**Kick-off: mobile parts washer cart**

Small garages and fleet workshops clean greasy parts in buckets, because a fixed washer is always in the wrong bay. They want a washer that one person rolls to the job: a lidded tub on a cart, with an electric pump that recirculates water-based cleaner through a spout the user can aim. We plan 4,000 a year.

What it must do:

- Soak parts in at least 40 L, with at least 40 mm from the full mark to the rim, so that it can be moved full.
- Rinse with no more than 30 L in it, the work lying clear of the liquid. At least 4 L/min at the spout.
- Carry 15 kg of work in the tub, 12 kg of tools within reach and 25 kg of cans low down, all at once with the tub full.
- Closed, fit a bay 1,050 mm long and an aisle 600 mm wide. Tub rim 750 to 950 mm above the floor.
- Weigh no more than 35 kg empty, as two people lift it off the van.
- Roll on workshop concrete, and stand still while in use.
- Let sludge out without tipping, and catch it on the cart.
- The lid stays up by itself. Insurers also want it to shut in a fire without hands or power, before the air over the tub reaches 100 °C.
- Run from a 120 V, 60 Hz earthed NEMA 5-15 outlet, with wet hands and splashes all round.

Indoors, 5 to 40 °C. The cleaner is mildly alkaline, with a rust inhibitor.

Factory cost: 140 dollars at most, packed.

We are a general metal-goods maker with welding, assembly, tube, press, machining and sheet departments and our own paint line. Regular suppliers cover castings, plastics, rubber, foam, springs, plating, fasteners and electrical goods.

**Design reasoning**

## What the brief loads onto the cart

I size for more than the brief's loads: 200 N of work in the tub, 150 N of tools and 300 N of cans. With 45 L of liquid and about 28 kg of cart, that is 28 + 45 + 66 = 139 kg. On a level floor that averages 35 kg a castor, and I buy 60 kg castors. If an uneven floor lifts one, two opposite ones could carry 70 kg each, until the bolted frame twists and shares the load. The trade allows for that by letting three castors carry everything: 139 / 3 = 46 kg each, within the 60 kg.

The liquid sets three levels: sludge at the bottom, a shallow bath for rinsing, a deep one for soaking. The tub's plan sets how far apart they lie.

## One tub, two fill marks

The tub is also the reservoir. It measures 685 x 450 mm outside, or about 304,000 mm² of liquid.

- **Soak mark:** 149 mm deep, 45 L, 49 mm below the rim.
- **Rinse mark:** 83 mm deep, 25 L. The deck of a perforated washboard lies 8 mm above it.

| Choice | Taken | Alternative | Why it loses |
|---|---|---|---|
| Reservoir | the tub itself | separate tank below | soaking needs a 40 L tub anyway, so this adds a second vessel and takes the tool space |
| Tub | one drawn shell | folded, corners welded | four 0.2 m seams each: 3.2 km of leak-tight weld a year |
| Tub material | painted mild steel | stainless steel | dearer sheet, which the cost limit won't bear; the cleaner carries an inhibitor |
| Pump | submerged, on its side | submerged, upright | 77 mm tall, it needs 30.2 L to cover it: over the limit, and above the washboard |
| Open lid | leans at 60°, held by a stay | folded back past upright | it would stay up alone, but never fall shut |

The mass limit speaks for a thin tub. At 0.91 mm it weighs 0.8 m² x 0.91 x 7.85 = 5.7 kg; at 1.52 mm it would weigh 9.5 kg and use up over half of the slack.

## Keeping grit out of the spout

The pump housing hangs on the tub's end wall, 22 mm above the floor and so above the sludge. Liquid enters through a foam pad in a perforated holder, which lifts out without tools. The housing's sides close up to its floor and cover, so that the pump draws through the pad. Lying down, the pump's highest point is 5 mm under the rinse mark.

The outlet runs through a brass spigot and elbow to a bought gooseneck. The narrowest bore is the nozzle's 5.5 mm. At 4 L/min the jet leaves at 2.8 m/s, which takes 0.04 bar; the 0.3 m lift takes 0.03 bar. The pump's head is 0.3 bar with no flow, and less at 4 L/min; whether the rest covers friction has to be worked out from the pump's curve. There is no valve: the switch stops the flow.

The pump lead passes the wall through a sealed gland, whose hole starts 6 mm above the soak mark. Below that, only the drain pierces the tub.

## A lid that holds itself up until there is a fire

The stay is a rod that slides against a spring in a channel. With the lid open the spring gives 90 N at 56 mm from the hinge, 5.0 N m. The lid, about 2.9 kg, pulls back with 28.5 N x 0.116 m = 3.3 N m. So it stays up, yet its weight always acts to shut it.

The spring pushes on a hinged flap, held shut by a soldered link that melts at 74 °C. The flap then swings away, the spring relaxes and the lid falls. A gas strut would go on pushing in the heat.

The spring acts 11 mm from the flap's pin and the link 19.5 mm, so the link carries 51 N with the lid open and 100 N with it shut, where the spring gives 177 N. Its rating is 13 to 200 N.

## Two bent tubes make the cart

Each end is one 22.2 mm square tube, bent into two legs and a handle. The handles lean out 30°, giving 935 mm overall. A tray and a middle shelf bolt between them, and a tank mount bolts across the legs of each. Sleeves inside the legs keep the M6 bolts from crushing the tube.

Worst members:

- **Tank mount:** the one nearer the washboard takes about 440 N of the filled tub. Over 374 mm that gives 21 N m and about 57 MPa at a cable-tie slot.
- **Washboard:** 200 N at mid-span over 418 mm gives 57 MPa at its folded lips.
- **Shelf rail:** 150 N of tools and a brimming bin, all at mid-length, give 71 MPa.

Two bearers welded under the tub take its bolts, so none pierces the floor.

## Sludge goes down, not out

A G1/4 plug closes an 8 mm hole in the floor. The hole passes 3.2 L/min at most. The dished shelf below drains through seven 5.5 mm holes, which take 3.8 L/min when it is brim-full, so thin liquid doesn't run over; if sludge blocks the holes, they must be widened. A sliding bin hangs underneath.

## What each piece is made from

At 4,000 a year a drawing tool pays where it replaces seams, and a blanking die where a piece repeats. Most larger or one-off folded pieces stay on the laser.

| Pieces | Material | Process | What it asks of the shape |
|---|---|---|---|
| Tub | steel DC01, 0.91 | drawn twice, trimmed, pierced | 50 mm corners, 25 mm floor radius |
| Lid, shelf pan, filter holder, switch box | DC01, 0.76 and 0.91 | drawn | rounded corners, no undercuts |
| Bearers, mounts, rails, runners, tray corners, tabs | DC01, 1.21 and 1.52 | blanked and bent | holes clear of bends |
| Tray, washboard, pump housing, cover, elbow seat | DC01, 1.21 and 1.52 | laser cut and bent | bend reliefs, open corners |
| Handle frames | steel S235 tube, 1.4 wall | mandrel bent, drilled | 45 mm bend radius, two tube widths |
| Spigot, spout adapter, nozzle | brass C360 | turned | hexagon or round bar |
| Bin | PP | injection moulded | even 2 mm wall, 6° draft |
| Pad, box gasket | foam | die cut | plain outlines |

Most steel is powder coated after welding; the stay is zinc plated.

**Bought:** pump, gooseneck, elbow, castors (two braked), fusible link, drain plug, switch, lamp, fuse holder, gland, cord and fasteners.

## Mains beside a bath

The switch box sits outside the tub on welded studs, with a sponge gasket behind it squeezed from 2.4 to 1.6 mm. A 1 A fuse comes before the two-pole switch. Box and tub each have an earth stud, joined by a strap. For wet hands the cord's plug has a built-in ground-fault interrupter, which trips at about 5 mA; a plain plug would leave them to the fuse, whose 1 A is 200 times as much. The interrupter adds cost.

## Order of assembly

1. Weld up tub, lid, shelf, tray and frames; coat them.
2. Bolt tray and shelf between the frames, and a mount across each; fit the castors.
3. Lower in the tub, bolt it down and fit the drain plug.
4. Hang the finished pump unit, wire it and fasten the switch box.
5. Fit cover, filter and washboard.
6. Add the lid and its hinge pin, then the stay. It must come after the paint oven, which would melt the link.
7. Screw on the spout and slide in the bin.

## Check against the brief

| Target | Verdict |
|---|---|
| 40 L, 40 mm to the rim | met: 45 L, 49 mm |
| Rinse with 30 L, work clear | met: 25 L, board 8 mm above |
| 4 L/min | to be tested; estimate 5.7 with the pump's no-flow head, so less in use |
| Loads | members above met by calculation, 71 MPa at most against DC01's yield of 140; sag of the tray's flat floor to be tested |
| 1,050 x 600 mm | met: 935 x 519 with castors turned out |
| Rim 750 to 950 mm | met: 847 |
| 35 kg | estimate 28; to be weighed |
| Rolls, stands still | castor load met by calculation, 46 kg on each of three against 60; uneven floors, rolling and two brakes to be tested |
| Sludge caught on the cart | caught in the bin, in lots, with the tools cleared off the shelf; flow of thick sludge to be tested |
| Lid stays up | met by calculation: 5.0 against 3.3 N m |
| Lid shuts in a fire | not met with the spout up, which stops the lid; link rated 74 °C, but its lag behind the air, fall and smothering to be tested |
| 120 V, earthed, splashes | supply met, tub and box earthed; splash to be tested; wet hands met by the plug's ground-fault interrupter, about 5 mA against UL 943's 6 |
| 140 dollars | not costed; painted steel and doing without a valve serve it; pieces, labour and packing to be priced before release |
| 5 to 40 °C, alkaline cleaner | not shown: the makers must confirm the link's load at 40 °C and the pump's resistance; paint and foam to be soaked in the cleaner |

Weak spots, all still open:

- The bin holds about 7 L in use, so 25 L takes four lots, with the plug put back between them, unless some is pumped out through the spout first. The buyer must say whether that will do; if not, the bin must grow.
- Nothing senses the liquid's level, so the pump can run dry; the user must watch the mark. It needs a float switch, unless the pump's maker allows dry running.
- The lid has no gasket, and a gap of up to 1.4 mm at the back, which must be closed if it keeps a fire alive.
- In the lower half of its travel the lid's weight beats the spring, so it must be lowered by hand. Against trapped fingers, a damper that still lets it fall in a fire has to be worked out.
- The spout must be bent down before the lid shuts. In a fire nobody bends it, so it must give way to a low swivelling spout that stays under the closed lid wherever it is aimed. It has to end short of the stay, which folds down across the tub, and throw its jet on to the washboard; its reach, the room beneath it and the jet's throw have to be worked out.
- The tub is a deep draw for DC01 and must be proved on the tools.

The model that follows still has the old spout, which must change before its release.

design.py (build123d, millimetres) builds the pieces and their assembly, and ends with product, the parts list, where each made piece names the folder of its shop programs. Its other words: bodies: what moves as one, the first standing still; joins: how the copies of a body hold; joints: a tree, each at 0 in the pose drawn; stops: copies that meet at the end of a range; loops: pins that close a linkage; rolls: how it runs on the floor; springs: their two ends; order: each copy with the way it comes from, and how far; show: about six seconds of the product at work; comes_out: pulls right out; slack: loose by nature, but captive; along: threaded on before the wire is fixed; carries: the load of its use; yearly: how many are made in a year; spec: the ratings, loads, sizes and flows of such a product; harnesses: wires and cables with their ends, holds and runs, cut to length; fills: oil, gas, sand, potting or vacuum in a vessel, not drawn. Part 1 of 2:

FILE: design.py
"""Mobile parts washer: a drawn tub with lid, pump and spout on a two-shelf cart."""
from math import atan2, cos, degrees, hypot, radians, sin, sqrt, tan

from build123d import *


GA22, GA20, GA18, GA16 = 0.76, 0.91, 1.21, 1.52  # sheet gauges
M6_HOLE, STUD_HOLE, PIN_HOLE, SCREW_HOLE, CLINCH_HOLE = 6.6, 6.5, 5.4, 5, 5.4
G14, G14_PITCH, G14_LENGTH = 13.16, 1.337, 12  # pipe thread G1/4, ISO 228

# Handle frames and castors
TUBE, TUBE_WALL, TUBE_CORNER, TUBE_BEND = 22.225, 1.4, 2.5, 45
LEG_X, LEG_Y, LEG_Z, LEG_LENGTH = 355, 187, 120, 575
HANDLE_LEAN, HANDLE_LENGTH = 30, 196
SOCKET, SOCKET_H, SOCKET_CORNER, STEM_WASHER = 19.05, 20, 1, 2.2
LEG_SLEEVE, LEG_SLEEVE_HOLE = (6.35, 9.525, 20.64), 9.8  # the bolts clamp through sleeves in the legs
WHEEL_D, WHEEL_W, TRAIL, FORK_GAP, PEDAL_TILT = 90, 24, 27, 29, 35
INNER_X, OUTER_X = LEG_X - TUBE / 2, LEG_X + TUBE / 2
INNER_Y, OUTER_Y = LEG_Y - TUBE / 2, LEG_Y + TUBE / 2
AXLE = (-TRAIL, 0, WHEEL_D / 2 + STEM_WASHER - LEG_Z)

# Lower tray, middle shelf and bin
TRAY_Z, TRAY_H, CORNER_TAB, LEG_PLAY = 124, 68, 20, 0.5
SHELF_Z, SHELF_BOLT_Z, SPACER = 438, 420, 6
PAN_H, PAN_CORNER, PAN_EDGE = 14, 5, 3  # round corners
DISH, DISH_MARGIN, DISH_FLAT, DRAIN_HOLE, DRAIN_CIRCLE = 6, 20, 40, 5.5, 10
RAIL_H, RAIL_FLANGE = 29, 15
SHELF_X = INNER_X - SPACER
BIN_W, BIN_L, BIN_H, BIN_WALL, BIN_DRAFT = 236, 376, 138, 2, 6
BIN_CORNER, BIN_EDGE, BIN_RIM, BIN_LIP, LIP_DRAFT, BIN_TRAVEL = 24, 8, 12, 7, 10, 400
RUNNER_X, RUNNER_H, RUNNER_LIP, STOP_W = 131, 26, 11, 120
CATCH_Y, CATCH_L, CATCH_DEPTH = 80, 20, 3  # notches in the runners that stop the drawn bin
FIN_X, FIN_Y, FIN_L, FIN_TOOTH, FIN_PLAY = 123, 168, 32, 4, 2
RUNNER_Z = SHELF_Z - RAIL_H

# Tank and its mounts
TANK_L, TANK_W, TANK_H, TANK_Z = 685, 450, 199, 648
TANK_CORNER, TANK_EDGE, RIM, RIM_RADIUS, RIM_LIP, LIP_RADIUS = 50, 25, 16.5, 4.5, 9, 2
RINSE_Z = 732
SOAK_Z = 798  # fill mark for 45 L, the most, in which the work soaks
MOUNT_W, MOUNT_H, MOUNT_BOLT, SEAM = 50, 30, 11, 0.4
TIE_Y, TIE_SLOT, TIE_DROP = (35, 117), (28, 4), 23  # slots for the cord's ties
BEARER_W, BEARER_H, BEARER_Y, BEARER_BOLT_Y = 50, 19, 194, (-140, -50, 50, 140)
BOSS_D, BOSS_H, SEAL_T = 25, 14, 1.5
DRAIN_D = 8  # lets out 3.2 L/min, and the shelf's holes take 3.8
BACKING_W, BACKING_H, BACKING_L = 30, 14, 168
LEDGE_Z, LEDGE_L, LEDGE_W = 740, 273, 15
BOARD_X, BOARD_L, BOARD_W, BOARD_LIP = -152, 280, 442, 20
BOARD_HOLE, BOARD_PITCH, BOARD_GRID = 6, 36, (6, 10)
RIM_Z, WALL_X, WALL_Y = TANK_Z + TANK_H, TANK_L / 2 - GA20, TANK_W / 2 - GA20

# Lid and hinge
LID_L, LID_W, LID_Y, LID_CORNER, LID_EDGE, LID_OPEN = 740, 510, -5, 80, 3, 60
LID_SKIRT, LID_FLARE, LID_BACK = 8, 3.5, 244
LID_H, LID_BORDER, PANEL_EDGE, LID_GAP = 16, 28, 9, GA18 + 0.2  # the border clears the tank's leaf and lands on the rim
RIB_L, RIB_W, RIB_CROWN, RIB_H = 664, 80, 44, 14
KNUCKLES, KNUCKLE, KNUCKLE_GAP, KNUCKLE_BORE, KNUCKLE_WRAP = 24, 24.5, 0.6, 4.3, 285
TANK_LEAF_W, LID_LEAF_LAP, SWAGE = 20, 13, 20
HINGE_PIN_D, HINGE_HEAD_D, HINGE_HEAD_H = 4, 6, 1.5
HINGE_L, KNUCKLE_R = KNUCKLES * KNUCKLE, KNUCKLE_BORE / 2 + GA18
HINGE_GRIP, HINGE = HINGE_L - KNUCKLE_GAP, (0, 248.5, RIM_Z + KNUCKLE_R)

# Stay: z runs up the rod from its lower pin, y towards the lid
STAY_FOOT, STAY_LEAN = (0, 193, 838), 26
ROD_D, ROD_TAIL, ROD_TOP, ROD_HEAD_D, ROD_HEAD_H = 9.525, 8, 97, 12.4, 4
CHANNEL, CHANNEL_FOOT, LIP_TOP, WEB_TOP, CHANNEL_SLIT = 13, 60, 222, 236, 5
SLOT_PIN, SLOT_LENGTH, LID_PIN, EAR_R = 69, 46, (24, 252), 7
FLAP_Z, FLAP_W, FLAP_PIN_Y, FLAP_BEND, FLAP_TIP = 253, 12.4, 11, 0.8, 1.8
LINK_Z, LINK_PITCH = 230, 28
SPRING_D, SPRING_WIRE, SPRING_COILS, SPRING_FREE = 11.8, 1.8, 52, 200
PEG_D, PEG_L, PEG_LEAD = 8.5, 10, 2  # the spring's end coils grip it, so the spring stays on the rod when the link parts
TANK_BRACKET_GAP, TANK_BRACKET_H, LID_BRACKET_GAP, LID_BRACKET_W = 10.2, 54, 17, 34

# Pump unit
HOUSING_Y, HOUSING_Z, HOUSING_W, HOUSING_D = 60, 671, 170, 86
HOUSING_H, HOUSING_SLOPE, HOUSING_FLANGE, COVER_SCREW_Z, SILL, MARK = 90, 43, 14, 76, 12, (10, 2)
TAB_Y, TAB_Z, TAB_W, TAB_FOOT, TAB_TONGUE, TAB_JOG, TAB_PLAY, LOCK = (-55, 25), 122, 30, 14, 12, 3.5, 0.7, (-15, 125)
PUMP_Y, PUMP_W, PUMP_H, VOLUTE_H, OUTLET_X = -25, 52, 50, 22, 19
STRAP_X, STRAP_W, STRAP_STUD = -36, 18, 39
FILTER_L, FILTER_W, FILTER_T, FILTER_CORNER, FILTER_EDGE, FILTER_FLANGE = 104, 64, 7.5, 8, 2.3, (136, 74)
PAD, PAD_T = (FILTER_L - 1, FILTER_W - 1, FILTER_CORNER), 9.5
FILTER_HOLE, FILTER_PITCH, FILTER_GRID = 8, 12, (7, 4)
HEXAGON, SPIGOT_H, ADAPTER_H, BORE, ELBOW, RELIEF_D, RELIEF_W = 19.05, 8, 45.5, 7, 22, 11, 2
SPIGOT_THREAD, ELBOW_SET, BACK_NUT_H = 20, 18, 6
SEAT_W, SEAT_L, SEAT_Z, SEAT_H, SEAT_SLOT, SEAT_SCREW = 38, 58, 19, 19, (23, 20.9), (13, 30)
PUMP_X, PUMP_Z, TAB_GAP = -GA18 - PUMP_H - VOLUTE_H / 2, GA18 + PUMP_W / 2, GA18 + TAB_PLAY
COVER_SCREW_Y, TAB_LIFT = HOUSING_W / 2 + HOUSING_FLANGE - 6, TAB_TONGUE + 2

# Spout: its path as straights, and as bends of a radius and an angle
NECK_D, NECK_BORE, NECK_PITCH, NECK_THREAD, NECK_THREAD_L = 12, 6.2, 3.3, 10, 10
SLEEVE_D, SLEEVE_L, NECK_ROOT, SPOUT_FOLD, SPOUT_SKEW = 14, 16, 20.8, 66, -28
NECK_PATH = [25, (60, 15.5), (400, 29), (100, 79), 48]
NOZZLE_L, NOZZLE_TAPER, NOZZLE_TIP, NOZZLE_BORE = 18, 7, 11, 5.5
TAP_DRILL, TAP_DEPTH, TAP_DRILL_DEPTH, NECK_SEAL_T = 9, 10.5, 12.5, 1  # M10 x 1

# Switch box
BOX_Y, BOX_Z, BOX_L, BOX_H, BOX_D, BOX_CORNER, BOX_EDGE = 102, 788, 80, 72, 36, 8, 5
BOX_STUD, BOX_FLANGE = 49, (118, 88)
GASKET_T, GASKET_HOLE = 2.4, 12.4  # a washer in each hole stops the squeeze at a third
GASKET, GASKET_WINDOW = (*BOX_FLANGE, 2 * BOX_CORNER), (BOX_L - 2, BOX_H - 2, BOX_CORNER - 1)
ROCKER_X, ROCKER_Z, ROCKER_CUT = 16, 9, (28.5, 22)
LAMP, LAMP_HOLE = (2, 19), 10
BUSH_X, BUSH_Y, BUSH_HOLE, BUSH_FLATS = 17, 21, 14, 12.6
GLAND_Y, GLAND_Z, GLAND_HOLE, EARTH_Y, BOX_EARTH_Y, EARTH_Z = 127, 810, 12.2, 95, 100, 769
FUSE_Y, FUSE_HOLE, FUSE_FLATS, WEEP_HOLE = 20, 12.7, 11.6, 3  # underneath

BASE = (Align.CENTER, Align.CENTER, Align.MIN)
TOP = (Align.CENTER, Align.CENTER, Align.MAX)
SIDES = (-1, 1)


def facing(at, way):
    return Plane(origin=at, z_dir=way).location


def strip(points, t, radius=None):
    """Section of folded sheet about its middle line; the inside radius is one thickness unless given."""
    with BuildLine() as middle:
        FilletPolyline(*points, radius=(radius or t) + t / 2) if len(points) > 2 else Line(*points)
    with BuildSketch() as section:
        for edge in middle.edges():
            left, right = ([round(edge @ u + (edge % u).rotate(Axis.Z, turn) * t / 2, 5) for u in (0, 0.5, 1)] for turn in (90, -90))
            with BuildLine():
                for side in (left, right):
                    Line(side[0], side[2]) if edge.geom_type == GeomType.LINE else ThreePointArc(*side)
                Line(left[0], right[0])
                Line(left[2], right[2])
            make_face()
    return section.sketch


def fold(plane, points, t, length, radius=None):
    """A folded section on a plane, run out evenly to both sides."""
    with BuildPart() as folded:
        with BuildSketch(plane):
            add(strip(points, t, radius))
        extrude(amount=length / 2, both=True)
    return folded.part


def trough(plane, width, height, t, length):
    """A U of these outside sizes with its back on the origin; a negative height hangs down."""
    x, y = (width - t) / 2, t / 2 if height > 0 else -t / 2
    return fold(plane, [(-x, height), (-x, y), (x, y), (x, height)], t, length)


def drawn(length, width, height, corner, edge, t, flange=None, rim_radius=3, lip=0):
    """A drawn pan, floor on z = 0, with an optional flange and a lip turned down from it."""
    with BuildPart() as pan:
        if flange:
            rounding = corner + (flange[1] - width) / 2
            with BuildSketch(Plane.XY.offset(height)):
                RectangleRounded(*flange, rounding)
            extrude(amount=-(lip or t))
            if lip:
                with BuildSketch(Plane.XY.offset(height - t)):
                    RectangleRounded(flange[0] - 2 * t, flange[1] - 2 * t, rounding - t)
                extrude(amount=-lip, mode=Mode.SUBTRACT)
        for inset, mode in ((0, Mode.ADD), (t, Mode.SUBTRACT)):
            with BuildSketch(Plane.XY.offset(inset)):
                RectangleRounded(length - 2 * inset, width - 2 * inset, corner - inset)
            extrude(amount=height - inset, mode=mode)
        blends = [(0, edge), (t, edge - t)] + ([(height - t, rim_radius - t), (height, rim_radius)] if flange else [])
        for z, radius in blends:
            face = pan.faces().filter_by(Plane.XY).filter_by_position(Axis.Z, z - 0.01, z + 0.01)[0]
            fillet(face.inner_wires()[0].edges() if z > t else face.edges(), radius)
        if lip:
            for level, radius in ((-2, LIP_RADIUS - t), (-1, LIP_RADIUS)):
                fillet(pan.faces().filter_by(Plane.XY).sort_by(Axis.Z)[level].outer_wire().edges(), radius)
    return pan.part


def curl(bore, t, wrap, length):
    """A knuckle about the x axis that starts underneath and rolls towards +y."""
    with BuildPart() as knuckle:
        with BuildSketch(Plane.XZ):
            with Locations((0, -(bore + t) / 2)):
                Rectangle(length, t)
        revolve(axis=Axis.X, revolution_arc=wrap)
    return knuckle.part


def turned(*profile):
    """A profile of (radius, z) points turned about z."""
    with BuildPart() as body:
        with BuildSketch(Plane.XZ):
            Polygon(*profile, align=None)
        revolve(axis=Axis.Z)
    return body.part


def ring(bore, outside, height):
    return turned((bore / 2, 0), (outside / 2, 0), (outside / 2, height), (bore / 2, height))


def hexagon(flats, height, bore=0):
    with BuildPart() as body:
        with BuildSketch():
            RegularPolygon(flats / 2, 6, major_radius=False)
            if bore:
                Circle(bore / 2, mode=Mode.SUBTRACT)
        extrude(amount=height)
    return body.part


# ---- Cart

def make_handle_frame():
    out, up = HANDLE_LENGTH * sin(radians(HANDLE_LEAN)), HANDLE_LENGTH * cos(radians(HANDLE_LEAN))
    half = [(0, -LEG_Y, 0), (0, -LEG_Y, LEG_LENGTH), (out, -LEG_Y, LEG_LENGTH + up)]
    with BuildPart() as frame:
        with BuildLine() as path:
            FilletPolyline(*half, *[(x, -y, z) for x, y, z in reversed(half)], radius=TUBE_BEND)
        with BuildSketch(Plane(origin=half[0])):
            RectangleRounded(TUBE, TUBE, TUBE_CORNER)
            offset(amount=-TUBE_WALL, mode=Mode.SUBTRACT)
        sweep(path=path.wire())
        for d, reach in ((M6_HOLE, -TUBE), (LEG_SLEEVE_HOLE, TUBE)):
            with BuildSketch(Plane.YZ):
                with Locations([(s * LEG_Y, z - LEG_Z) for s in SIDES for z, _ in BOLT_ROWS]):
                    Circle(d / 2)
            extrude(amount=reach, mode=Mode.SUBTRACT)
    return frame.part


def make_castor_socket():  # tapped M10 for the castor's stem
    with BuildPart() as socket:
        with BuildSketch():
            RectangleRounded(SOCKET, SOCKET, SOCKET_CORNER)
            Circle(5, mode=Mode.SUBTRACT)
        extrude(amount=SOCKET_H)
    return socket.part


def make_lower_tray():
    with BuildPart() as tray:
        add(trough(Plane.YZ, 2 * OUTER_Y, TRAY_H, GA18, 2 * INNER_X))
        add(trough(Plane.XZ, 2 * OUTER_X, TRAY_H, GA18, 2 * (INNER_Y - LEG_PLAY)))
    return tray.part


def make_tray_corner():
    """Wraps two faces of a leg, whose inner edge is the origin, and laps both walls of the tray."""
    wall, x, y = TUBE - 1.5 * GA18, -GA18 / 2, -LEG_PLAY - GA18 / 2
    with BuildPart() as corner:
        add(fold(Plane.XY, [(-CORNER_TAB, wall), (x, wall), (x, y), (wall, y), (wall, -CORNER_TAB)], GA18, TRAY_H - 2))
        with Locations(facing((0, TUBE / 2, 0), (1, 0, 0))):
            Hole(M6_HOLE / 2, 2 * GA18)
    return corner.part


def dished(pan):
    """Sinks the shelf's floor from four sides towards its middle."""
    with BuildPart() as shelf:
        add(pan)
        for z, mode in ((0, Mode.ADD), (GA20, Mode.SUBTRACT)):
            with BuildSketch(Plane.XY.offset(z)):
                Rectangle(2 * (SHELF_X - DISH_MARGIN), 2 * (OUTER_Y - DISH_MARGIN))
            with BuildSketch(Plane.XY.offset(z - DISH)):
                Rectangle(DISH_FLAT, DISH_FLAT)
            loft(ruled=True, mode=mode)
    return shelf.part


def make_shelf_pan():
    with BuildPart() as pan:
        add(dished(drawn(2 * SHELF_X, 2 * OUTER_Y, PAN_H, PAN_CORNER, PAN_EDGE, GA20)))
        with Locations(DRAIN_HOLES):
            Hole(DRAIN_HOLE / 2)
    return pan.part


def make_shelf_rail():
    return trough(Plane.YZ, RAIL_H, RAIL_FLANGE, GA18, 2 * (SHELF_X - GA18))


def make_shelf_end():
    half = GA18 / 2
    with BuildPart() as end:
        add(fold(Plane.XZ, [(-RAIL_FLANGE, -half), (-half, -half), (-half, -RAIL_H)], GA18, 2 * OUTER_Y))
        with BuildSketch(Plane.YZ):
            with Locations([(s * OUTER_Y, 0) for s in SIDES]):  # clears the rails' flanges
                Rectangle(2 * (RAIL_FLANGE + 1), 6 * GA18)
            with Locations([(s * LEG_Y, SHELF_BOLT_Z - SHELF_Z) for s in SIDES]):
                Circle(M6_HOLE / 2)
        extrude(amount=-RAIL_FLANGE, mode=Mode.SUBTRACT)
    return end.part


def make_runner():
    """The lower lip carries the bin; the upper flange holds its fins down. Notched in both halves, it fits either side."""
    half = GA18 / 2
    with BuildPart() as runner:
        add(fold(Plane.XZ, [(-RAIL_FLANGE, -half), (half, -half), (half, half - RUNNER_H), (-RUNNER_LIP, half - RUNNER_H)], GA18, 2 * OUTER_Y))
        with Locations([(-RAIL_FLANGE, s * CATCH_Y) for s in SIDES]):
            Box(2 * RUNNER_LIP, CATCH_L, GA18, align=TOP, mode=Mode.SUBTRACT)
    return runner.part


def angle(flange, web, length):
    """An angle along x with its heel on the origin, flange towards -y and web down."""
    return fold(Plane.YZ, [(-flange, -GA18 / 2), (-GA18 / 2, -GA18 / 2), (-GA18 / 2, -web)], GA18, length)


def make_bin_stop():
    return angle(RAIL_FLANGE, RUNNER_H, STOP_W)


def bin_fin():  # as the bin overhangs, the tooth rises into the runner's notch; held level, the bin comes out
    top, tooth = RUNNER_H - 2 * GA18 - BIN_LIP - FIN_PLAY, CATCH_L - FIN_L / 2
    with BuildPart() as fin:
        with BuildSketch():
            Rectangle(BIN_WALL, FIN_L)
        extrude(amount=top, taper=1)
        with BuildSketch(Plane.YZ):
            Polygon((-FIN_L, top - CATCH_DEPTH), (tooth, top - CATCH_DEPTH), (tooth, top), (-FIN_L, top), align=None)
            Polygon((tooth + FIN_TOOTH, top), (FIN_L, 0), (FIN_L, top), align=None)
        extrude(amount=BIN_WALL, both=True, mode=Mode.SUBTRACT)
    return fin.part


def make_bin():
    """The top of the rim is z = 0."""
    with BuildPart() as tub:
        for inset, mode in ((0, Mode.ADD), (BIN_WALL, Mode.SUBTRACT)):
            with BuildSketch(Plane.XY.offset(-BIN_LIP)):
                RectangleRounded(BIN_W + 2 * (BIN_RIM - inset), BIN_L + 2 * (BIN_RIM - inset), BIN_RIM - inset)
            extrude(amount=BIN_LIP - inset, taper=LIP_DRAFT, mode=mode)
        for inset, mode in ((0, Mode.ADD), (BIN_WALL, Mode.SUBTRACT)):
            with BuildSketch(-Plane.XY):
                RectangleRounded(BIN_W - 2 * inset, BIN_L - 2 * inset, BIN_CORNER - inset)
            extrude(amount=BIN_H - inset, taper=BIN_DRAFT, mode=mode)
        for z, radius in ((-BIN_H, BIN_EDGE), (BIN_WALL - BIN_H, BIN_EDGE - BIN_WALL), (-BIN_WALL, 1.5), (0, BIN_WALL + 1.5)):
            fillet(tub.faces().filter_by(Plane.XY).filter_by_position(Axis.Z, z - 0.1, z + 0.1).edges(), radius)
        with Locations([(s * FIN_X, FIN_Y) for s in SIDES]):
            add(bin_fin())
    return tub.part


def make_tank_mount():
    """Top on z = 0; the deep web, at +x, bolts to the legs and the shallow one to the bearer."""
    x, z, flat = (MOUNT_W - GA16) / 2, -GA16 / 2, MOUNT_W / 2 - 2.5 * GA16
    with BuildPart() as mount:
        add(trough(Plane.YZ, 2 * OUTER_Y, -MOUNT_H, GA16, 2 * flat))
        with BuildSketch(Plane.XY.offset(-MOUNT_H)):  # closed corners: under load the gussets bear on the deep web
            with Locations((x, 0)):
                Rectangle(GA16, 2 * OUTER_Y)
            with Locations([(flat, s * (OUTER_Y + z)) for s in SIDES]):
                Rectangle(3 * GA16 - 2 * SEAM, GA16)
        extrude(amount=MOUNT_H - 3 * GA16)
        with BuildSketch(Plane.XZ):  # tapered gussets
            Polygon((-flat, 2 - BEARER_H), (-flat, -MOUNT_H), (flat, -MOUNT_H), align=None)
        extrude(amount=OUTER_Y, both=True, mode=Mode.SUBTRACT)
        add(fold(Plane.XZ, [(-x, -BEARER_H), (-x, z), (x, z), (x, -MOUNT_H)], GA16, 2 * OUTER_Y - 5 * GA16))
        with Locations([facing((x, s * LEG_Y, -MOUNT_BOLT), (1, 0, 0)) for s in SIDES] + [facing((-x, y, -MOUNT_BOLT), (1, 0, 0)) for y in BEARER_BOLT_Y]):
            Hole(M6_HOLE / 2, GA16)
        with BuildSketch(Plane.YZ):
            with Locations([(y, -TIE_DROP) for y in TIE_Y]):
                SlotOverall(*TIE_SLOT)
        extrude(amount=MOUNT_W, mode=Mode.SUBTRACT)
    return mount.part


# ---- Tank

def tank_shell(lip):
    return drawn(TANK_L, TANK_W, TANK_H, TANK_CORNER, TANK_EDGE, GA20, (TANK_L + 2 * RIM, TANK_W + 2 * RIM), RIM_RADIUS, lip)


def make_tank():
    with BuildPart() as tank:
        add(tank_shell(RIM_LIP))
        Hole(DRAIN_D / 2, 2 * GA20)
        with Locations(facing((WALL_X, GLAND_Y, GLAND_Z - TANK_Z), (1, 0, 0))):
            Hole(GLAND_HOLE / 2, 2 * GA20)
    return tank.part


def make_tank_bearer():
    with BuildPart() as bearer:
        add(trough(Plane.YZ, 2 * BEARER_Y, -BEARER_H, GA16, BEARER_W - 5 * GA16))
        add(trough(Plane.XZ, BEARER_W, -BEARER_H, GA16, 2 * BEARER_Y - 5 * GA16))
        with BuildSketch(Plane.YZ):
            with Locations([(y, -MOUNT_BOLT) for y in BEARER_BOLT_Y]):
                Circle(M6_HOLE / 2)
        extrude(amount=BEARER_W, mode=Mode.SUBTRACT)
    return bearer.part


def make_drain_boss():  # G1/4 port
    with BuildPart() as boss:
        Cylinder(BOSS_D / 2, BOSS_H, align=BASE)
        chamfer(boss.edges().sort_by(Axis.Z)[0], 0.5)
        Hole(G14 / 2)
    return boss.part


def make_wall_stiffener():  # backs the stay's bracket
    return trough(Plane.XY, BACKING_W, BACKING_H, GA16, BACKING_L)


def make_ledge():
    return angle(LEDGE_W, LEDGE_W, LEDGE_L)


def make_washboard():  # its lips hook over both ends of the ledges
    with BuildPart() as board:
        add(trough(Plane.XZ, BOARD_L, -BOARD_LIP, GA16, BOARD_W))
        fillet(board.edges().filter_by(Axis.X).group_by(Axis.Z)[0], 5)
        with GridLocations(BOARD_PITCH, BOARD_PITCH, *BOARD_GRID):
            Hole(BOARD_HOLE / 2)
    return board.part


def clevis(gap, outline, pin):
    """A U bracket, back on z = 0, whose ears have this outline in y and z, rounded at its last two corners."""
    with BuildPart() as bracket:
        add(trough(Plane.XZ, gap + 2 * GA16, pin[1] + EAR_R, GA16, 200))
        with BuildSketch(Plane.YZ) as ear:
            Polygon(*outline, align=None)
            fillet(ear.vertices().group_by(Axis.Y)[-1], EAR_R - 1)
            with Locations(pin):
                Circle(PIN_HOLE / 2, mode=Mode.SUBTRACT)
        extrude(amount=gap, both=True, mode=Mode.INTERSECT)
    return bracket.part


def make_tank_bracket():
    reach, top, root = WALL_Y - STAY_FOOT[1], 4, 5
    foot = top - TANK_BRACKET_H
    outline = [(foot, 2 * root), (foot, 0), (top, 0), (top, root), (EAR_R + 1, reach + EAR_R), (-EAR_R, reach + EAR_R)]
    return clevis(TANK_BRACKET_GAP, outline, (0, reach))


# ---- Lid, hinge and stay

def lid_shell(stock=0):
    """A raised panel in a flat border; the skirt's edge is turned out, so that no cut edge faces the rim."""
    def size(inset):
        return LID_L - 2 * inset, LID_W - 2 * inset

    seam = LID_BORDER / 2
    with BuildPart() as shell:
        with Locations((0, 0, LID_H - GA22)):
            add(drawn(*size(LID_FLARE), LID_SKIRT, LID_CORNER - LID_FLARE, LID_EDGE, GA22, size(-stock)))
        with BuildSketch():
            RectangleRounded(*size(seam), LID_CORNER - seam)
        extrude(amount=LID_H, mode=Mode.SUBTRACT)
        add(drawn(*size(LID_BORDER), LID_H, LID_CORNER - LID_BORDER, PANEL_EDGE, GA22, size(seam)))
    return shell.part


def make_lid():
    with BuildPart() as lid:
        add(lid_shell())
        split(bisect_by=Plane.XZ.offset(-LID_BACK))  # trimmed back along the hinge
    return lid.part


def make_lid_stiffener():
    half = [(-RIB_W / 2, GA22 / 2), (-RIB_CROWN / 2 - 4, GA22 / 2), (-RIB_CROWN / 2, RIB_H - GA22 / 2)]
    return fold(Plane.YZ, half + [(-y, z) for y, z in reversed(half)], GA22, RIB_L, 1.5)


def make_lid_bracket():
    _, y, z = (LID_BRACKET.inverse() * STAY * Pos(0, *LID_PIN)).position
    half, root = LID_BRACKET_W / 2, 5
    return clevis(LID_BRACKET_GAP, [(y - EAR_R, 0), (half, 0), (half, root), (y + EAR_R, z + EAR_R), (y - EAR_R, z + EAR_R)], (y, z))


def hinge_leaf(*section):
    """About the hinge pin, with every second knuckle; the section's points count from where the leaf leaves the knuckles."""
    notch, width = KNUCKLE_R + 0.3, KNUCKLE - KNUCKLE_GAP
    knuckles = [((k + 0.5) * KNUCKLE - HINGE_L / 2, 0) for k in range(0, KNUCKLES, 2)]
    with BuildPart() as leaf:
        add(fold(Plane.YZ.shift_origin((0, 0, GA18 / 2 - KNUCKLE_R)), [(-notch, 0), *section], GA18, HINGE_GRIP))
        with BuildSketch(Plane.XY.offset(-KNUCKLE_R)):
            with Locations(knuckles):
                Rectangle(width, notch, align=(Align.CENTER, Align.MAX))
        extrude(amount=GA18)
        with Locations(knuckles):
            add(curl(KNUCKLE_BORE, GA18, KNUCKLE_WRAP, width))
    return leaf.part


def make_tank_leaf():
    return hinge_leaf((-TANK_LEAF_W, 0))


def make_lid_leaf():
    """Swaged down from the top of its knuckles, to lie on the lid's border."""
    slope = radians(SWAGE)
    knee = ((KNUCKLE_R - GA18 / 2) * (1 + cos(slope)) - LID_GAP - GA22) / sin(slope)
    return hinge_leaf((-knee, 0), (-knee - LID_LEAF_LAP * cos(slope), -LID_LEAF_LAP * sin(slope)))


def make_hinge_pin():
    with BuildPart() as pin:
        Cylinder(HINGE_PIN_D / 2, HINGE_GRIP)
        with Locations([(0, 0, s * (HINGE_GRIP + HINGE_HEAD_H) / 2) for s in SIDES]):
            Cylinder(HINGE_HEAD_D / 2, HINGE_HEAD_H)
    return pin.part


def make_stay_rod():
    with BuildPart() as rod:
        with Locations((0, 0, ROD_TOP)):
            Cylinder(ROD_D / 2, ROD_TOP + ROD_TAIL, align=TOP)
            Cylinder(ROD_HEAD_D / 2, ROD_HEAD_H, align=TOP)  # the spring's seat
            add(turned((0, 0), (PEG_D / 2, 0), (PEG_D / 2, PEG_L - PEG_LEAD), ((PEG_D - 1) / 2, PEG_L), (0, PEG_L)))
        with Locations([facing((0, 0, z), (1, 0, 0)) for z in (0, SLOT_PIN)]):
            Hole(PIN_HOLE / 2)
    return rod.part


def make_stay_channel():
    mid, flat, slit = (CHANNEL + GA16) / 2, CHANNEL / 2 - 1.5 * GA16, CHANNEL_SLIT / 2
    tip, top = LID_PIN[0] + EAR_R, LID_PIN[1] + EAR_R
    with BuildPart() as channel:
        with BuildSketch(Plane.YZ) as ears:
            Polygon((-flat, LIP_TOP + 2), (flat + 4, LIP_TOP + 2), (tip, top - 2 * EAR_R), (tip, top), (-flat, top), align=None)
            fillet(ears.vertices().group_by(Axis.X)[-1], EAR_R - 1)
        extrude(amount=CHANNEL / 2 + GA16, both=True)
        Box(CHANNEL, 2 * tip, top, align=BASE, mode=Mode.SUBTRACT)
        with BuildSketch(Plane.XY.offset(CHANNEL_FOOT)):  # lips keep rod and spring in
            add(strip([(-slit, mid), (-mid, mid), (-mid, -mid), (mid, -mid), (mid, mid), (slit, mid)], GA16))
        extrude(amount=LIP_TOP - CHANNEL_FOOT)
        with BuildSketch(Plane.XY.offset(LIP_TOP)):
            add(strip([(-mid, flat), (-mid, -mid), (mid, -mid), (mid, flat)], GA16))
        extrude(amount=WEB_TOP - LIP_TOP)
        with BuildSketch(Plane.YZ):
            with Locations(LID_PIN, FLAP_PIN):
                Circle(PIN_HOLE / 2)
            with Locations((0, SLOT_PIN + (SLOT_LENGTH + PIN_HOLE - 5) / 2)):
                SlotCenterToCenter(SLOT_LENGTH, PIN_HOLE, rotation=90)
        extrude(amount=CHANNEL, both=True, mode=Mode.SUBTRACT)
    return channel.part


def make_stay_flap():
    """About its pin: it caps the spring, and its tail lies in line with the channel's web."""
    y, z = -FLAP_PIN_Y - (CHANNEL + GA16) / 2, (PIN_HOLE + GA16) / 2
    with BuildPart() as flap:
        add(fold(Plane.YZ, [(0, z), (y, z), (y, WEB_TOP + 1 - FLAP_PIN[1])], GA16, FLAP_W, FLAP_BEND))
        add(curl(PIN_HOLE, GA16, 270, FLAP_W), rotation=(0, 180, 0))
        with Locations((0, -z)):
            Box(FLAP_W, GA16, FLAP_TIP, align=BASE)
    return flap.part


def make_stay_spring():
    return ring(SPRING_D - 2 * SPRING_WIRE, SPRING_D, FLAP_Z - ROD_TOP)


# ---- Pump unit

def make_hanger_tab():  # two carry the housing and two guide the filter
    out = -GA18 / 2 - TAB_GAP
    return fold(Plane.XZ, [(-GA18 / 2, -TAB_JOG - TAB_FOOT), (-GA18 / 2, -TAB_JOG), (out, 0), (out, TAB_TONGUE)], GA18, TAB_W)


def make_pump_housing():  # back on x = 0 and floor on z = 0
    half, side = GA18 / 2, (HOUSING_W - GA18) / 2
    left = [(half - HOUSING_D, -HOUSING_W / 2 - HOUSING_FLANGE), (half - HOUSING_D, -side), (-half, -side)]
    relief, foot = 2.5 * GA18, GA18 + SEAM  # the sides close up to floor and cover, so that the pump draws through the pad
    eave, top = (HOUSING_H + 1 + run * tan(radians(HOUSING_SLOPE)) for run in (relief, HOUSING_D - relief))
    with BuildPart() as housing:
        add(fold(Plane.XY, left + [(x, -y) for x, y in reversed(left)], GA18, 2 * top))
        with BuildSketch(Plane.XZ):
            Polygon((0, relief), (0, top), (-relief, top), (relief - HOUSING_D, eave), (relief - HOUSING_D, HOUSING_H),
                    (-HOUSING_D, HOUSING_H), (-HOUSING_D, foot), (-relief, foot), (-relief, relief), align=None)
        extrude(amount=HOUSING_W, both=True, mode=Mode.INTERSECT)
        add(fold(Plane.XZ, [(-half, 2 * relief), (-half, half), (-HOUSING_D, half)], GA18, HOUSING_W - 2 * relief))
        with Locations((-(HOUSING_D + relief) / 2, 0)):
            Box(HOUSING_D - relief, HOUSING_W, GA18, align=BASE)
        with BuildSketch(Plane.YZ):
            with Locations([(y, TAB_Z - TAB_JOG * TAB_PLAY / TAB_GAP) for y in TAB_Y]):  # the slots wedge on the tabs' joggles
                Rectangle(TAB_W + 1, TAB_FOOT + TAB_JOG + TAB_LIFT, align=(Align.CENTER, Align.MAX))
            with Locations((GLAND_Y - HOUSING_Y, top)):
                RectangleRounded(22, 116, 5)
            with Locations((LOCK[0], LOCK[1] - TAB_LIFT / 2)):
                SlotCenterToCenter(TAB_LIFT, STUD_HOLE, rotation=90)
            with Locations([(s * COVER_SCREW_Y, COVER_SCREW_Z) for s in SIDES]):
                Circle(CLINCH_HOLE / 2)
            with Locations(MARKS):
                Rectangle(*MARK)
        extrude(amount=-HOUSING_D, mode=Mode.SUBTRACT)
        with Locations(OUTLET):
            Hole(G14 / 2 + 0.17, 2 * GA18)
            with Locations(SEAT_SCREWS):
                Hole(CLINCH_HOLE / 2, 2 * GA18)
    return housing.part


def make_housing_cover():  # inner face on x = 0; the filter stands on its sill
    half, reach, knee = GA18 / 2, HOUSING_D - 2, HOUSING_H + 2
    with BuildPart() as cover:
        path = [(-SILL, half), (-half, half), (-half, knee), (reach - half, knee + reach * tan(radians(HOUSING_SLOPE)))]
        add(fold(Plane.XZ, path, GA18, HOUSING_W + 2 * HOUSING_FLANGE))
        with BuildSketch(Plane.YZ):
            with Locations((0, FILTER_Z)), GridLocations(FILTER_PITCH, FILTER_PITCH, *FILTER_GRID):
                Circle(FILTER_HOLE / 2)
            with Locations([(s * COVER_SCREW_Y, COVER_SCREW_Z) for s in SIDES]):
                Circle(SCREW_HOLE / 2)
            with Locations(MARKS[0]):
                Rectangle(*MARK)
        extrude(amount=-GA18, mode=Mode.SUBTRACT)
        with Locations(Location(((MARKS[1][1] - knee) / tan(radians(HOUSING_SLOPE)), *MARKS[1]), (0, -HOUSING_SLOPE, 90))):
            Box(*MARK, 4 * GA18, mode=Mode.SUBTRACT)
    return cover.part


def make_filter_holder():
    with BuildPart() as holder:
        add(drawn(FILTER_L, FILTER_W, FILTER_T + GA22, FILTER_CORNER, FILTER_EDGE, GA22, FILTER_FLANGE))
        with GridLocations(FILTER_PITCH, FILTER_PITCH, *FILTER_GRID):
            Hole(FILTER_HOLE / 2)
    return holder.part


def make_filter_pad():  # open-cell foam at its free size, a tight fit in the holder
    with BuildPart() as pad:
        with BuildSketch():
            RectangleRounded(*PAD)
        extrude(amount=PAD_T)
    return pad.part


def make_pump_strap():
    half, side = GA18 / 2, PUMP_W / 2 + GA18
    left = [(-half, -STRAP_STUD - 8), (-half, -side), (-PUMP_W - half, -side)]
    with BuildPart() as strap:
        add(fold(Plane.XY, left + [(x, -y) for x, y in reversed(left)], GA18, STRAP_W))
        with Locations([facing((0, s * STRAP_STUD, 0), (1, 0, 0)) for s in SIDES]):
            Hole(STUD_HOLE / 2)
    return strap.part


def make_elbow_seat():  # about the outlet; it holds the elbow's neck, so that the spout can't turn the spigot
    with BuildPart() as seat:
        add(fold(Plane.YZ, [(SEAT_Z + SEAT_H, GA16 / 2), (SEAT_Z, GA16 / 2), (SEAT_Z, SEAT_L)], GA16, SEAT_W))
        with Locations(SEAT_SCREWS):
            Hole(SCREW_HOLE / 2)
        with BuildSketch(Plane.ZX):
            with Locations((ELBOW_SET + ELBOW, 0)):
                SlotOverall(*SEAT_SLOT)
        extrude(amount=ELBOW, mode=Mode.SUBTRACT)
    return seat.part


def pipe_end(length=G14_LENGTH):
    """A G1/4 male end with its relief, from z = 0 down."""
    r, neck = G14 / 2, RELIEF_D / 2
    return turned((0, 0), (0, -length), (r - 1, -length), (r, 1 - length), (r, -RELIEF_W), (neck, -RELIEF_W), (neck, 0))


def neck_socket():
    """The drilled and tapped M10 x 1 hole for an end of the gooseneck, from z = 0 up."""
    r, core = NECK_THREAD / 2, TAP_DRILL / 2
    return turned((0, 0), (r, 0), (r, TAP_DEPTH), (core, TAP_DEPTH), (core, TAP_DRILL_DEPTH), (0, TAP_DRILL_DEPTH + 0.3 * TAP_DRILL))


def make_spigot():  # a back nut on the long end sets the elbow upright; both ends take thread tape
    with BuildPart() as spigot:
        add(hexagon(HEXAGON, SPIGOT_H))
        add(pipe_end())
        with Locations(Location((0, 0, SPIGOT_H), (180, 0, 0))):
            add(pipe_end(SPIGOT_THREAD))
        Hole(BORE / 2)
    return spigot.part


def make_spout_adapter():
    with BuildPart() as adapter:
        add(hexagon(HEXAGON, ADAPTER_H))
        add(pipe_end())
        with Locations(Location((0, 0, ADAPTER_H), (180, 0, 0))):
            add(neck_socket(), mode=Mode.SUBTRACT)
        Hole(BORE / 2)
    return adapter.part


def make_nozzle():
    with BuildPart() as nozzle:
        add(turned((0, 0), (SLEEVE_D / 2, 0), (SLEEVE_D / 2, NOZZLE_L - NOZZLE_TAPER), (NOZZLE_TIP / 2, NOZZLE_L), (0, NOZZLE_L)))
        add(neck_socket(), mode=Mode.SUBTRACT)
        Hole(NOZZLE_BORE / 2)
    return nozzle.part


def make_switch_box():
    """Outer face on z = 0; +x is the front of the cart and +y is up."""
    with BuildPart() as box:
        add(drawn(BOX_L, BOX_H, BOX_D, BOX_CORNER, BOX_EDGE, GA20, BOX_FLANGE))
        with BuildSketch(Plane(ROCKER_SEAT)):
            Rectangle(*ROCKER_CUT)
        for seat, d in ((LAMP_SEAT, LAMP_HOLE), (WEEP_SEAT, WEEP_HOLE)):
            with BuildSketch(Plane(seat)):
                Circle(d / 2)
        for seat, d, flats in KEYED_HOLES:
            with BuildSketch(Plane(seat)):
                Circle(d / 2)
                Rectangle(d, flats, mode=Mode.INTERSECT)
        extrude(amount=-GA20, mode=Mode.SUBTRACT)
        with Locations([(s * BOX_STUD, 0) for s in SIDES]):
            Hole(STUD_HOLE / 2)
    return box.part


def make_box_gasket():  # closed-cell sponge at its free thickness
    with BuildPart() as gasket:
        with BuildSketch():
            RectangleRounded(*GASKET)
            RectangleRounded(*GASKET_WINDOW, mode=Mode.SUBTRACT)
            with Locations([(s * BOX_STUD, 0) for s in SIDES]):
                Circle(GASKET_HOLE / 2, mode=Mode.SUBTRACT)
        extrude(amount=GASKET_T)
    return gasket.part


# ---- Bought units

def neck_path():
    """The gooseneck's middle line: it starts along +y and bends towards -x."""
    with BuildLine() as path:
        last = Line((0, 0), (0, NECK_PATH[0]))
        for leg in NECK_PATH[1:]:
            last = JernArc(last @ 1, last % 1, *leg) if isinstance(leg, tuple) else Line(last @ 1, last @ 1 + (last % 1) * leg)
    return path.wire()


def neck_end(length):
    """An end fitting of the gooseneck: its shoulder on z = 0, the thread above and the sleeve below."""
    bore, r = NECK_BORE / 2, NECK_THREAD / 2
    return turned((bore, -length), (SLEEVE_D / 2, -length), (SLEEVE_D / 2, 0), (r, 0), (r, NECK_THREAD_L), (bore, NECK_THREAD_L))


def make_gooseneck_base():
    with BuildPart() as base:
        add(neck_end(SLEEVE_L), rotation=(90, 0, 0))
        with Locations((0, NECK_ROOT)):
            Sphere(NECK_D / 2, mode=Mode.SUBTRACT)
    return base.part


def make_gooseneck():
    path = neck_path()
    start, stop = NECK_ROOT + NECK_PITCH, path.length - SLEEVE_L
    steps = 2 * round((stop - start) / NECK_PITCH)
    stations = [Plane(path @ u, (0, 0, 1), path % u) for u in ((start + (stop - start) * k / steps) / path.length for k in range(steps + 1))]
    with BuildPart() as neck:  # each turn of wire shows as a rib
        add(Solid.make_loft([Wire.make_circle(NECK_D / 2 - 0.4 * (k % 2), plane) for k, plane in enumerate(stations)], ruled=True))
        with Locations(facing(path @ 1, path % 1)):
            add(neck_end(SLEEVE_L))
        with Locations(facing((0, NECK_ROOT, 0), (0, 1, 0))):
            Sphere(NECK_D / 2, -90, 0, align=TOP)
            Cylinder(NECK_D / 2, NECK_PITCH, align=BASE)
        with BuildSketch(Plane.XZ):
            Circle(NECK_BORE / 2)
        sweep(path=path, mode=Mode.SUBTRACT)
    return neck.part


def make_elbow():  # G1/4 ports at -y and +z
    with BuildPart() as elbow:
        Box(21, 21, 21)
        fillet(elbow.edges(), 3)
        for size, depth, mode in ((20.5, ELBOW, Mode.ADD), (G14, 13, Mode.SUBTRACT), (8, ELBOW + 4, Mode.SUBTRACT)):
            with Locations(Pos(0, 0, ELBOW), facing((0, -ELBOW, 0), (0, -1, 0))):
                Cylinder(size / 2, depth, align=TOP, mode=mode)
    return elbow.part


def make_pump():  # inlet towards -z, G1/4 outlet towards -y
    reach = HOUSING_W / 2 - GA18 + PUMP_Y
    with BuildPart() as pump:
        with BuildSketch(Plane.XY.offset(VOLUTE_H / 2)):
            RectangleRounded(PUMP_W, PUMP_W, 8)
        extrude(amount=PUMP_H)
        fillet(pump.edges().group_by(Axis.Z)[-1], 4)
        Cylinder(PUMP_W / 2 - 1, VOLUTE_H)
        Cylinder(10, VOLUTE_H / 2 + 5, align=TOP)
        with Locations(facing((-OUTLET_X, -reach, 0), (0, 1, 0))):
            Cylinder(10, reach, align=BASE)
            Hole(G14 / 2, 13)
            Hole(4, reach - 3)
        Cylinder(PUMP_W / 2 - 5, VOLUTE_H - 8, mode=Mode.SUBTRACT)
        Cylinder(7, VOLUTE_H, align=TOP, mode=Mode.SUBTRACT)
    return pump.part


def make_castor_head():
    with BuildPart() as head:
        add(turned((0, 20), (4, 20), (5, 19), (5, -4), (14, -4), (17, -5), (21, -5.5), (24, -10), (6, -10), (6, -19.4), (9, -19.4), (9, -21), (0, -21)))
        with Locations((0, 0, -4)):
            add(hexagon(17, 4))
    return head.part


def make_castor_fork():
    with BuildPart() as fork:
        with BuildSketch(Plane.XZ) as cheek:
            Polygon((-TRAIL - 9, -13), (-TRAIL - 9, AXLE[2] - 9), (-TRAIL + 5, AXLE[2] - 9), (20, -22), (20, -13), align=None)
            fillet(cheek.vertices().sort_by(Axis.X)[:3], 7)
        extrude(amount=FORK_GAP / 2 + 2.5, both=True)
        with Locations((0, 0, -16)):
            Box(WHEEL_D, FORK_GAP, WHEEL_D, align=TOP, mode=Mode.SUBTRACT)
        add(turned((0, -10.2), (24, -10.2), (27, -13), (27, -17), (25, -19.2), (0, -19.2)))
        Hole(6.1)
        with Locations(facing(AXLE, (0, -1, 0))):
            Cylinder(4, FORK_GAP + 10)
            with Locations((0, 0, FORK_GAP / 2 + 6.4), (0, 0, -FORK_GAP / 2 - 4)):
                Cylinder(7, 3)
    return fork.part


def make_castor_wheel():
    with BuildPart() as wheel:
        Cylinder(WHEEL_D / 2, WHEEL_W)
        fillet(wheel.edges().filter_by(GeomType.CIRCLE), 4)
        Hole(WHEEL_D / 2 - 11)
        Cylinder(WHEEL_D / 2 - 11, WHEEL_W - 8)
        Cylinder(12, FORK_GAP - 0.4)
        Hole(4.1)
    return wheel.part


def make_castor_pedal():
    with BuildPart() as pedal:
        with BuildSketch() as plate:
            Polygon((-36, 10), (-36, 5), (-14, 0), (-7, -11), (7, -11), (14, 0), (36, 5), (36, 10), align=None)
            fillet(plate.vertices().group_by(Axis.Y)[0], 8)
            Circle(4.1, mode=Mode.SUBTRACT)
        extrude(amount=2)
        with BuildSketch(Plane.XZ.offset(-10)):  # a tread at each end
            with Locations((-25, 6), (25, 6)):
                RectangleRounded(22, 12, 4)
        extrude(amount=2)
    return pedal.part


def make_switch():
    with BuildPart() as housing:
        Box(31, 25, 2.2, align=BASE)
        chamfer(housing.edges().group_by(Axis.Z)[-1], 0.5)
        Box(ROCKER_CUT[0] - 0.3, ROCKER_CUT[1] - 0.3, 17, align=TOP)
        with BuildSketch(Plane.XZ):  # snap wedges
            end = ROCKER_CUT[0] / 2
            Polygon((end - 0.2, -GA20), (end - 0.2, -11), (end + 0.6, -3), (end + 0.1, -GA20), align=None)
            mirror(about=Plane.YZ)
        extrude(amount=5, both=True)
        Box(22, 16, 11, mode=Mode.SUBTRACT)
        with Locations(ROCKER_PIVOT):
            Cylinder(0.65, 19, mode=Mode.SUBTRACT)
        with Locations([(x, s * 5.5, -17) for x in (0, 10) for s in SIDES]):
            Box(0.8, 6.3, 9, align=TOP)
    return housing.part


def make_rocker():
    with BuildPart() as rocker:
        with BuildSketch():
            Circle(10.6)
            Polygon((0, 2), (-11, 3.5), (-11, -2), (11, -2), (11, 3.5), align=None, mode=Mode.INTERSECT)
        extrude(amount=7.8, both=True)
        Cylinder(0.6, 18.8)
    return rocker.part


def make_lamp():
    r = LAMP_HOLE / 2
    with BuildPart() as lamp:
        add(turned((0, -13), (r - 0.5, -13), (r + 0.4, -GA20), (r - 0.1, -GA20), (r - 0.1, 0), (r + 2, 0), (r + 2, 5), (0, 5)))
        fillet(lamp.edges().group_by(Axis.Z)[-1], 4)
    return lamp.part


def make_cord_bush():
    r = BUSH_HOLE / 2
    with BuildPart() as bush:
        add(turned((3.8, 0), (3.8, -10.8), (r - 0.9, -10.8), (r + 0.5, -1), (r - 0.1, -1), (r - 0.1, 0)))
        Box(2 * BUSH_HOLE, BUSH_FLATS - 0.2, 30, mode=Mode.INTERSECT)
        add(ring(7.6, 17, 7.2))
    return bush.part


def make_gland():
    with BuildPart() as gland:
        add(turned((3, -7), (6, -7), (6, 6), (7.2, 6), (7.2, 15), (4.7, 21), (3, 21)))
        with Locations((0, 0, 1)):
            add(hexagon(15, 4, 6))
    return gland.part


def make_fuse_holder():
    r = FUSE_HOLE / 2
    with BuildPart() as holder:
        add(turned((0, -21), (r - 1.2, -21), (r + 0.4, -GA20), (r - 0.1, -GA20), (r - 0.1, 0), (r + 1.2, 0), (r + 1.2, 2), (r, 2), (r, 9), (0, 9)))
        with Locations([(0, s * (FUSE_FLATS - 0.2)) for s in SIDES]):  # flats keep it from turning
            Box(2 * FUSE_HOLE, FUSE_FLATS - 0.2, 21, align=TOP, mode=Mode.SUBTRACT)
        with Locations([(0, 3 * s, -21) for s in SIDES]):
            Box(2.8, 0.5, 4, align=TOP)
    return holder.part


def make_plug():  # NEMA 5-15P with ground-fault interrupter; z runs up the cord, square to the pins
    with BuildPart() as plug:
        with Locations((-7, 0, 8)):
            Box(34, 46, 56)
        fillet(plug.edges(), 4)
        with Locations([(10, 8 * s, 8) for s in SIDES]):  # test and reset keys
            Box(2, 10, 6)
        Cylinder(4.9, 46, align=BASE)
        for k in range(5):
            with Locations((0, 0, 30 + 4 * k)):
                Cylinder(6.4 - 0.3 * k, 2.4, align=TOP)
    return plug.part


def make_plug_pins():
    with BuildPart() as pins:
        with Locations([(s * 6.35, 5.2) for s in SIDES]):
            Box(1.52, 6.35, 17.5, align=TOP)
        with Locations((0, -6.7)):
            Cylinder(2.375, 20.6, align=TOP)
    return pins.part


def make_fusible_link():
    with BuildPart() as link:
        with BuildSketch():
            SlotCenterToCenter(LINK_PITCH, 11, rotation=90)
            with GridLocations(0, LINK_PITCH, 1, 2):
                Circle(2.4, mode=Mode.SUBTRACT)
        extrude(amount=1)
        Box(11, 14, 2, align=BASE)  # the soldered lap
    return link.part


def make_drain_plug():  # DIN 910 G1/4
    with BuildPart() as plug:
        add(pipe_end())
        Cylinder(9, 3, align=BASE)
        add(hexagon(13, 9))
    return plug.part


def make_bolt(length):
    with BuildPart() as bolt:
        add(hexagon(10, 4))
        add(turned((0, 0), (6, 0), (6, 3.4), (5, 4), (0, 4)), mode=Mode.INTERSECT)
        Cylinder(3, length, align=TOP)
    return bolt.part


def make_lock_nut(d, flats, thread, height):
    with BuildPart() as nut:
        add(hexagon(flats, thread, d))
        add(turned((d / 2, thread), (0.47 * flats, thread), (0.4 * flats, height), (d / 2, height)))
    return nut.part


def make_flange_nut():
    with BuildPart() as nut:
        add(hexagon(7, 4.6, 4))
        add(turned((2, 0), (5, 0), (5, 0.8), (2, 2.1)))
    return nut.part


def make_stud(d, length):
    return turned((0, 0), (d / 2 + 0.75, 0), (d / 2 + 0.75, 1), (d / 2, 1), (d / 2, length), (0, length))


def make_screw():
    return turned((0, -6), (2, -6), (2, 0), (4, 0), (4, 1.4), (2.45, 3.1), (0, 3.1))


def make_clinch_nut():
    return turned((2, -0.9), (CLINCH_HOLE / 2, -0.9), (CLINCH_HOLE / 2, 0), (3.95, 0), (3.95, 2), (2, 2))


def make_clevis_pin(length):
    with BuildPart() as pin:
        add(turned((0, -length), (1.7, -length), (2.5, 2 - length), (2.5, 0), (4, 0), (4, 0.6), (3, 1.6), (0, 1.6)))
        with Locations(cross_hole(length)):
            Hole(0.6)
    return pin.part


def cross_hole(length):
    return Location((0, 0, 2.9 - length), (90, 0, 0))


def make_split_pin():
    with BuildPart() as pin:
        with BuildSketch(Plane.XZ):
            Polygon((-0.45, 3), (-0.45, -2.7), (-3, -4.2), (-2.8, -4.6), (0, -3.1), (2.8, -4.6), (3, -4.2), (0.45, -2.7), (0.45, 3), align=None)
            with Locations((0, 3.7)):
                Circle(1)
                Circle(0.5, mode=Mode.SUBTRACT)
        extrude(amount=0.35, both=True)
    return pin.part


# ---- Places

def point(place, *local):
    return list((place * Pos(*local)).position)


def way(place, *local):
    return list((place * Pos(*local)).position - place.position)


ENDS = [Rot(0, 0, 180), Rot(0, 0, 0)]  # left, right
CORNERS = [(sx, sy) for sy in SIDES for sx in SIDES]  # the front pair first
CASTORS = [Pos(sx * LEG_X, sy * LEG_Y, LEG_Z - STEM_WASHER) for sx, sy in CORNERS]
AXLES = [castor * Location(AXLE, (90, 0, 0)) for castor in CASTORS]
TRAY_BOLT_Z = TRAY_Z + TRAY_H / 2 + 1
BOLT_ROWS = [(TRAY_BOLT_Z, GA18), (TANK_Z - MOUNT_BOLT, GA16), (SHELF_BOLT_Z, SPACER + GA18)]  # height, grip inside the leg
LEG_BOLTS = [(facing((sx * OUTER_X, sy * LEG_Y, z), (sx, 0, 0)), TUBE + grip) for z, grip in BOLT_ROWS for sx in SIDES for sy in SIDES]
TANK_BOLTS = [(end * facing((INNER_X - MOUNT_W + GA16, y, TANK_Z - MOUNT_BOLT), (1, 0, 0)), 2 * GA16) for end in ENDS for y in BEARER_BOLT_Y]
WASHER_T = 1.6
DRAIN_HOLES = [(0, 0)] + [(DRAIN_CIRCLE * cos(radians(a)), DRAIN_CIRCLE * sin(radians(a))) for a in range(0, 360, 60)]
BIN = Pos(0, OUTER_Y - GA18 - BIN_L / 2 - BIN_RIM, RUNNER_Z - RUNNER_H + GA18 + BIN_LIP)
DRAIN = Location((0, 0, TANK_Z - BOSS_H), (180, 0, 0))

LID_SWING = LID_OPEN + degrees(atan2(LID_GAP, HINGE[1] + TANK_W / 2 + RIM - LIP_RADIUS))  # down to the rim
OPENED, SHUT = (Location(HINGE, (turn, 0, 0)) * Pos(HINGE).inverse() for turn in (-LID_OPEN, LID_SWING))
LID = OPENED * Location((0, LID_Y, RIM_Z + LID_GAP + LID_H), (0, 180, 0))
LID_BRACKET = LID * Pos(0, 0, GA22 + RIB_H)
STAY = Location(STAY_FOOT, (STAY_LEAN, 0, 0))
FLAP_PIN = (FLAP_PIN_Y, FLAP_Z - PIN_HOLE / 2)

LINK = STAY * Location((0, -CHANNEL / 2 - GA16, LINK_Z), (90, 0, 0))
LINK_STUDS = [LINK * Pos(0, s * LINK_PITCH / 2) for s in SIDES]
STAY_PINS = [(STAY * Location((-half, *at), (0, -90, 90)), length) for half, at, length in (
    (CHANNEL / 2 + GA16, (0, SLOT_PIN), 22), (CHANNEL / 2 + GA16, FLAP_PIN, 22),
    (TANK_BRACKET_GAP / 2 + GA16, (0, 0), 20), (LID_BRACKET_GAP / 2 + GA16, LID_PIN, 26))]
_, SHUT_Y, SHUT_Z = (STAY.inverse() * SHUT * STAY * Pos(0, *LID_PIN)).position  # the lid's pin, lid shut
STAY_STROKE = LID_PIN[1] - sqrt(hypot(SHUT_Y, SHUT_Z) ** 2 - LID_PIN[0] ** 2)

HOUSING = Pos(WALL_X, HOUSING_Y, HOUSING_Z)
PUMP = HOUSING * Location((PUMP_X, PUMP_Y, PUMP_Z), (0, 90, 0))  # on its side, wholly under the rinse mark
STRAP = HOUSING * Location((STRAP_X, PUMP_Y, GA18), (0, 90, 0))
MARKS = [(-HOUSING_W / 2 - HOUSING_FLANGE, z - HOUSING_Z) for z in (RINSE_Z, SOAK_Z)]
FILTER_Z = GA18 + FILTER_FLANGE[1] / 2 + 0.1
FILTER = HOUSING * Plane((-HOUSING_D - GA18, 0, FILTER_Z), (0, 1, 0), (-1, 0, 0)).location
TABS = [HOUSING * Pos(0, y, TAB_Z) for y in TAB_Y] + [FILTER * Plane((s * (FILTER_FLANGE[0] + 1) / 2, 0, 0), (0, 0, -1), (-s, 0, 0)).location for s in SIDES]
OUTLET = Location((PUMP_X, -HOUSING_W / 2, PUMP_Z + OUTLET_X), (90, 0, 0))
SPIGOT = HOUSING * OUTLET
SEAT_SCREWS = [(s * SEAT_SCREW[0], SEAT_SCREW[1]) for s in SIDES]
SCREWS = [(FILTER * Pos(s * COVER_SCREW_Y, FILTER_Z - COVER_SCREW_Z), 2 * GA18) for s in SIDES]
SCREWS += [(SPIGOT * Pos(*at, GA16), GA16 + GA18) for at in SEAT_SCREWS]
KNEE = Pos(*point(SPIGOT, 0, 0, ELBOW_SET + ELBOW))
ADAPTER = KNEE * Pos(0, 0, ELBOW + SEAL_T)
NECK = ADAPTER * Location((0, 0, ADAPTER_H + NECK_SEAL_T), (90, 0, 0))
NOZZLE = NECK * facing(neck_path() @ 1, neck_path() % 1)

BOX_X = TANK_L / 2 + WASHER_T + BOX_D
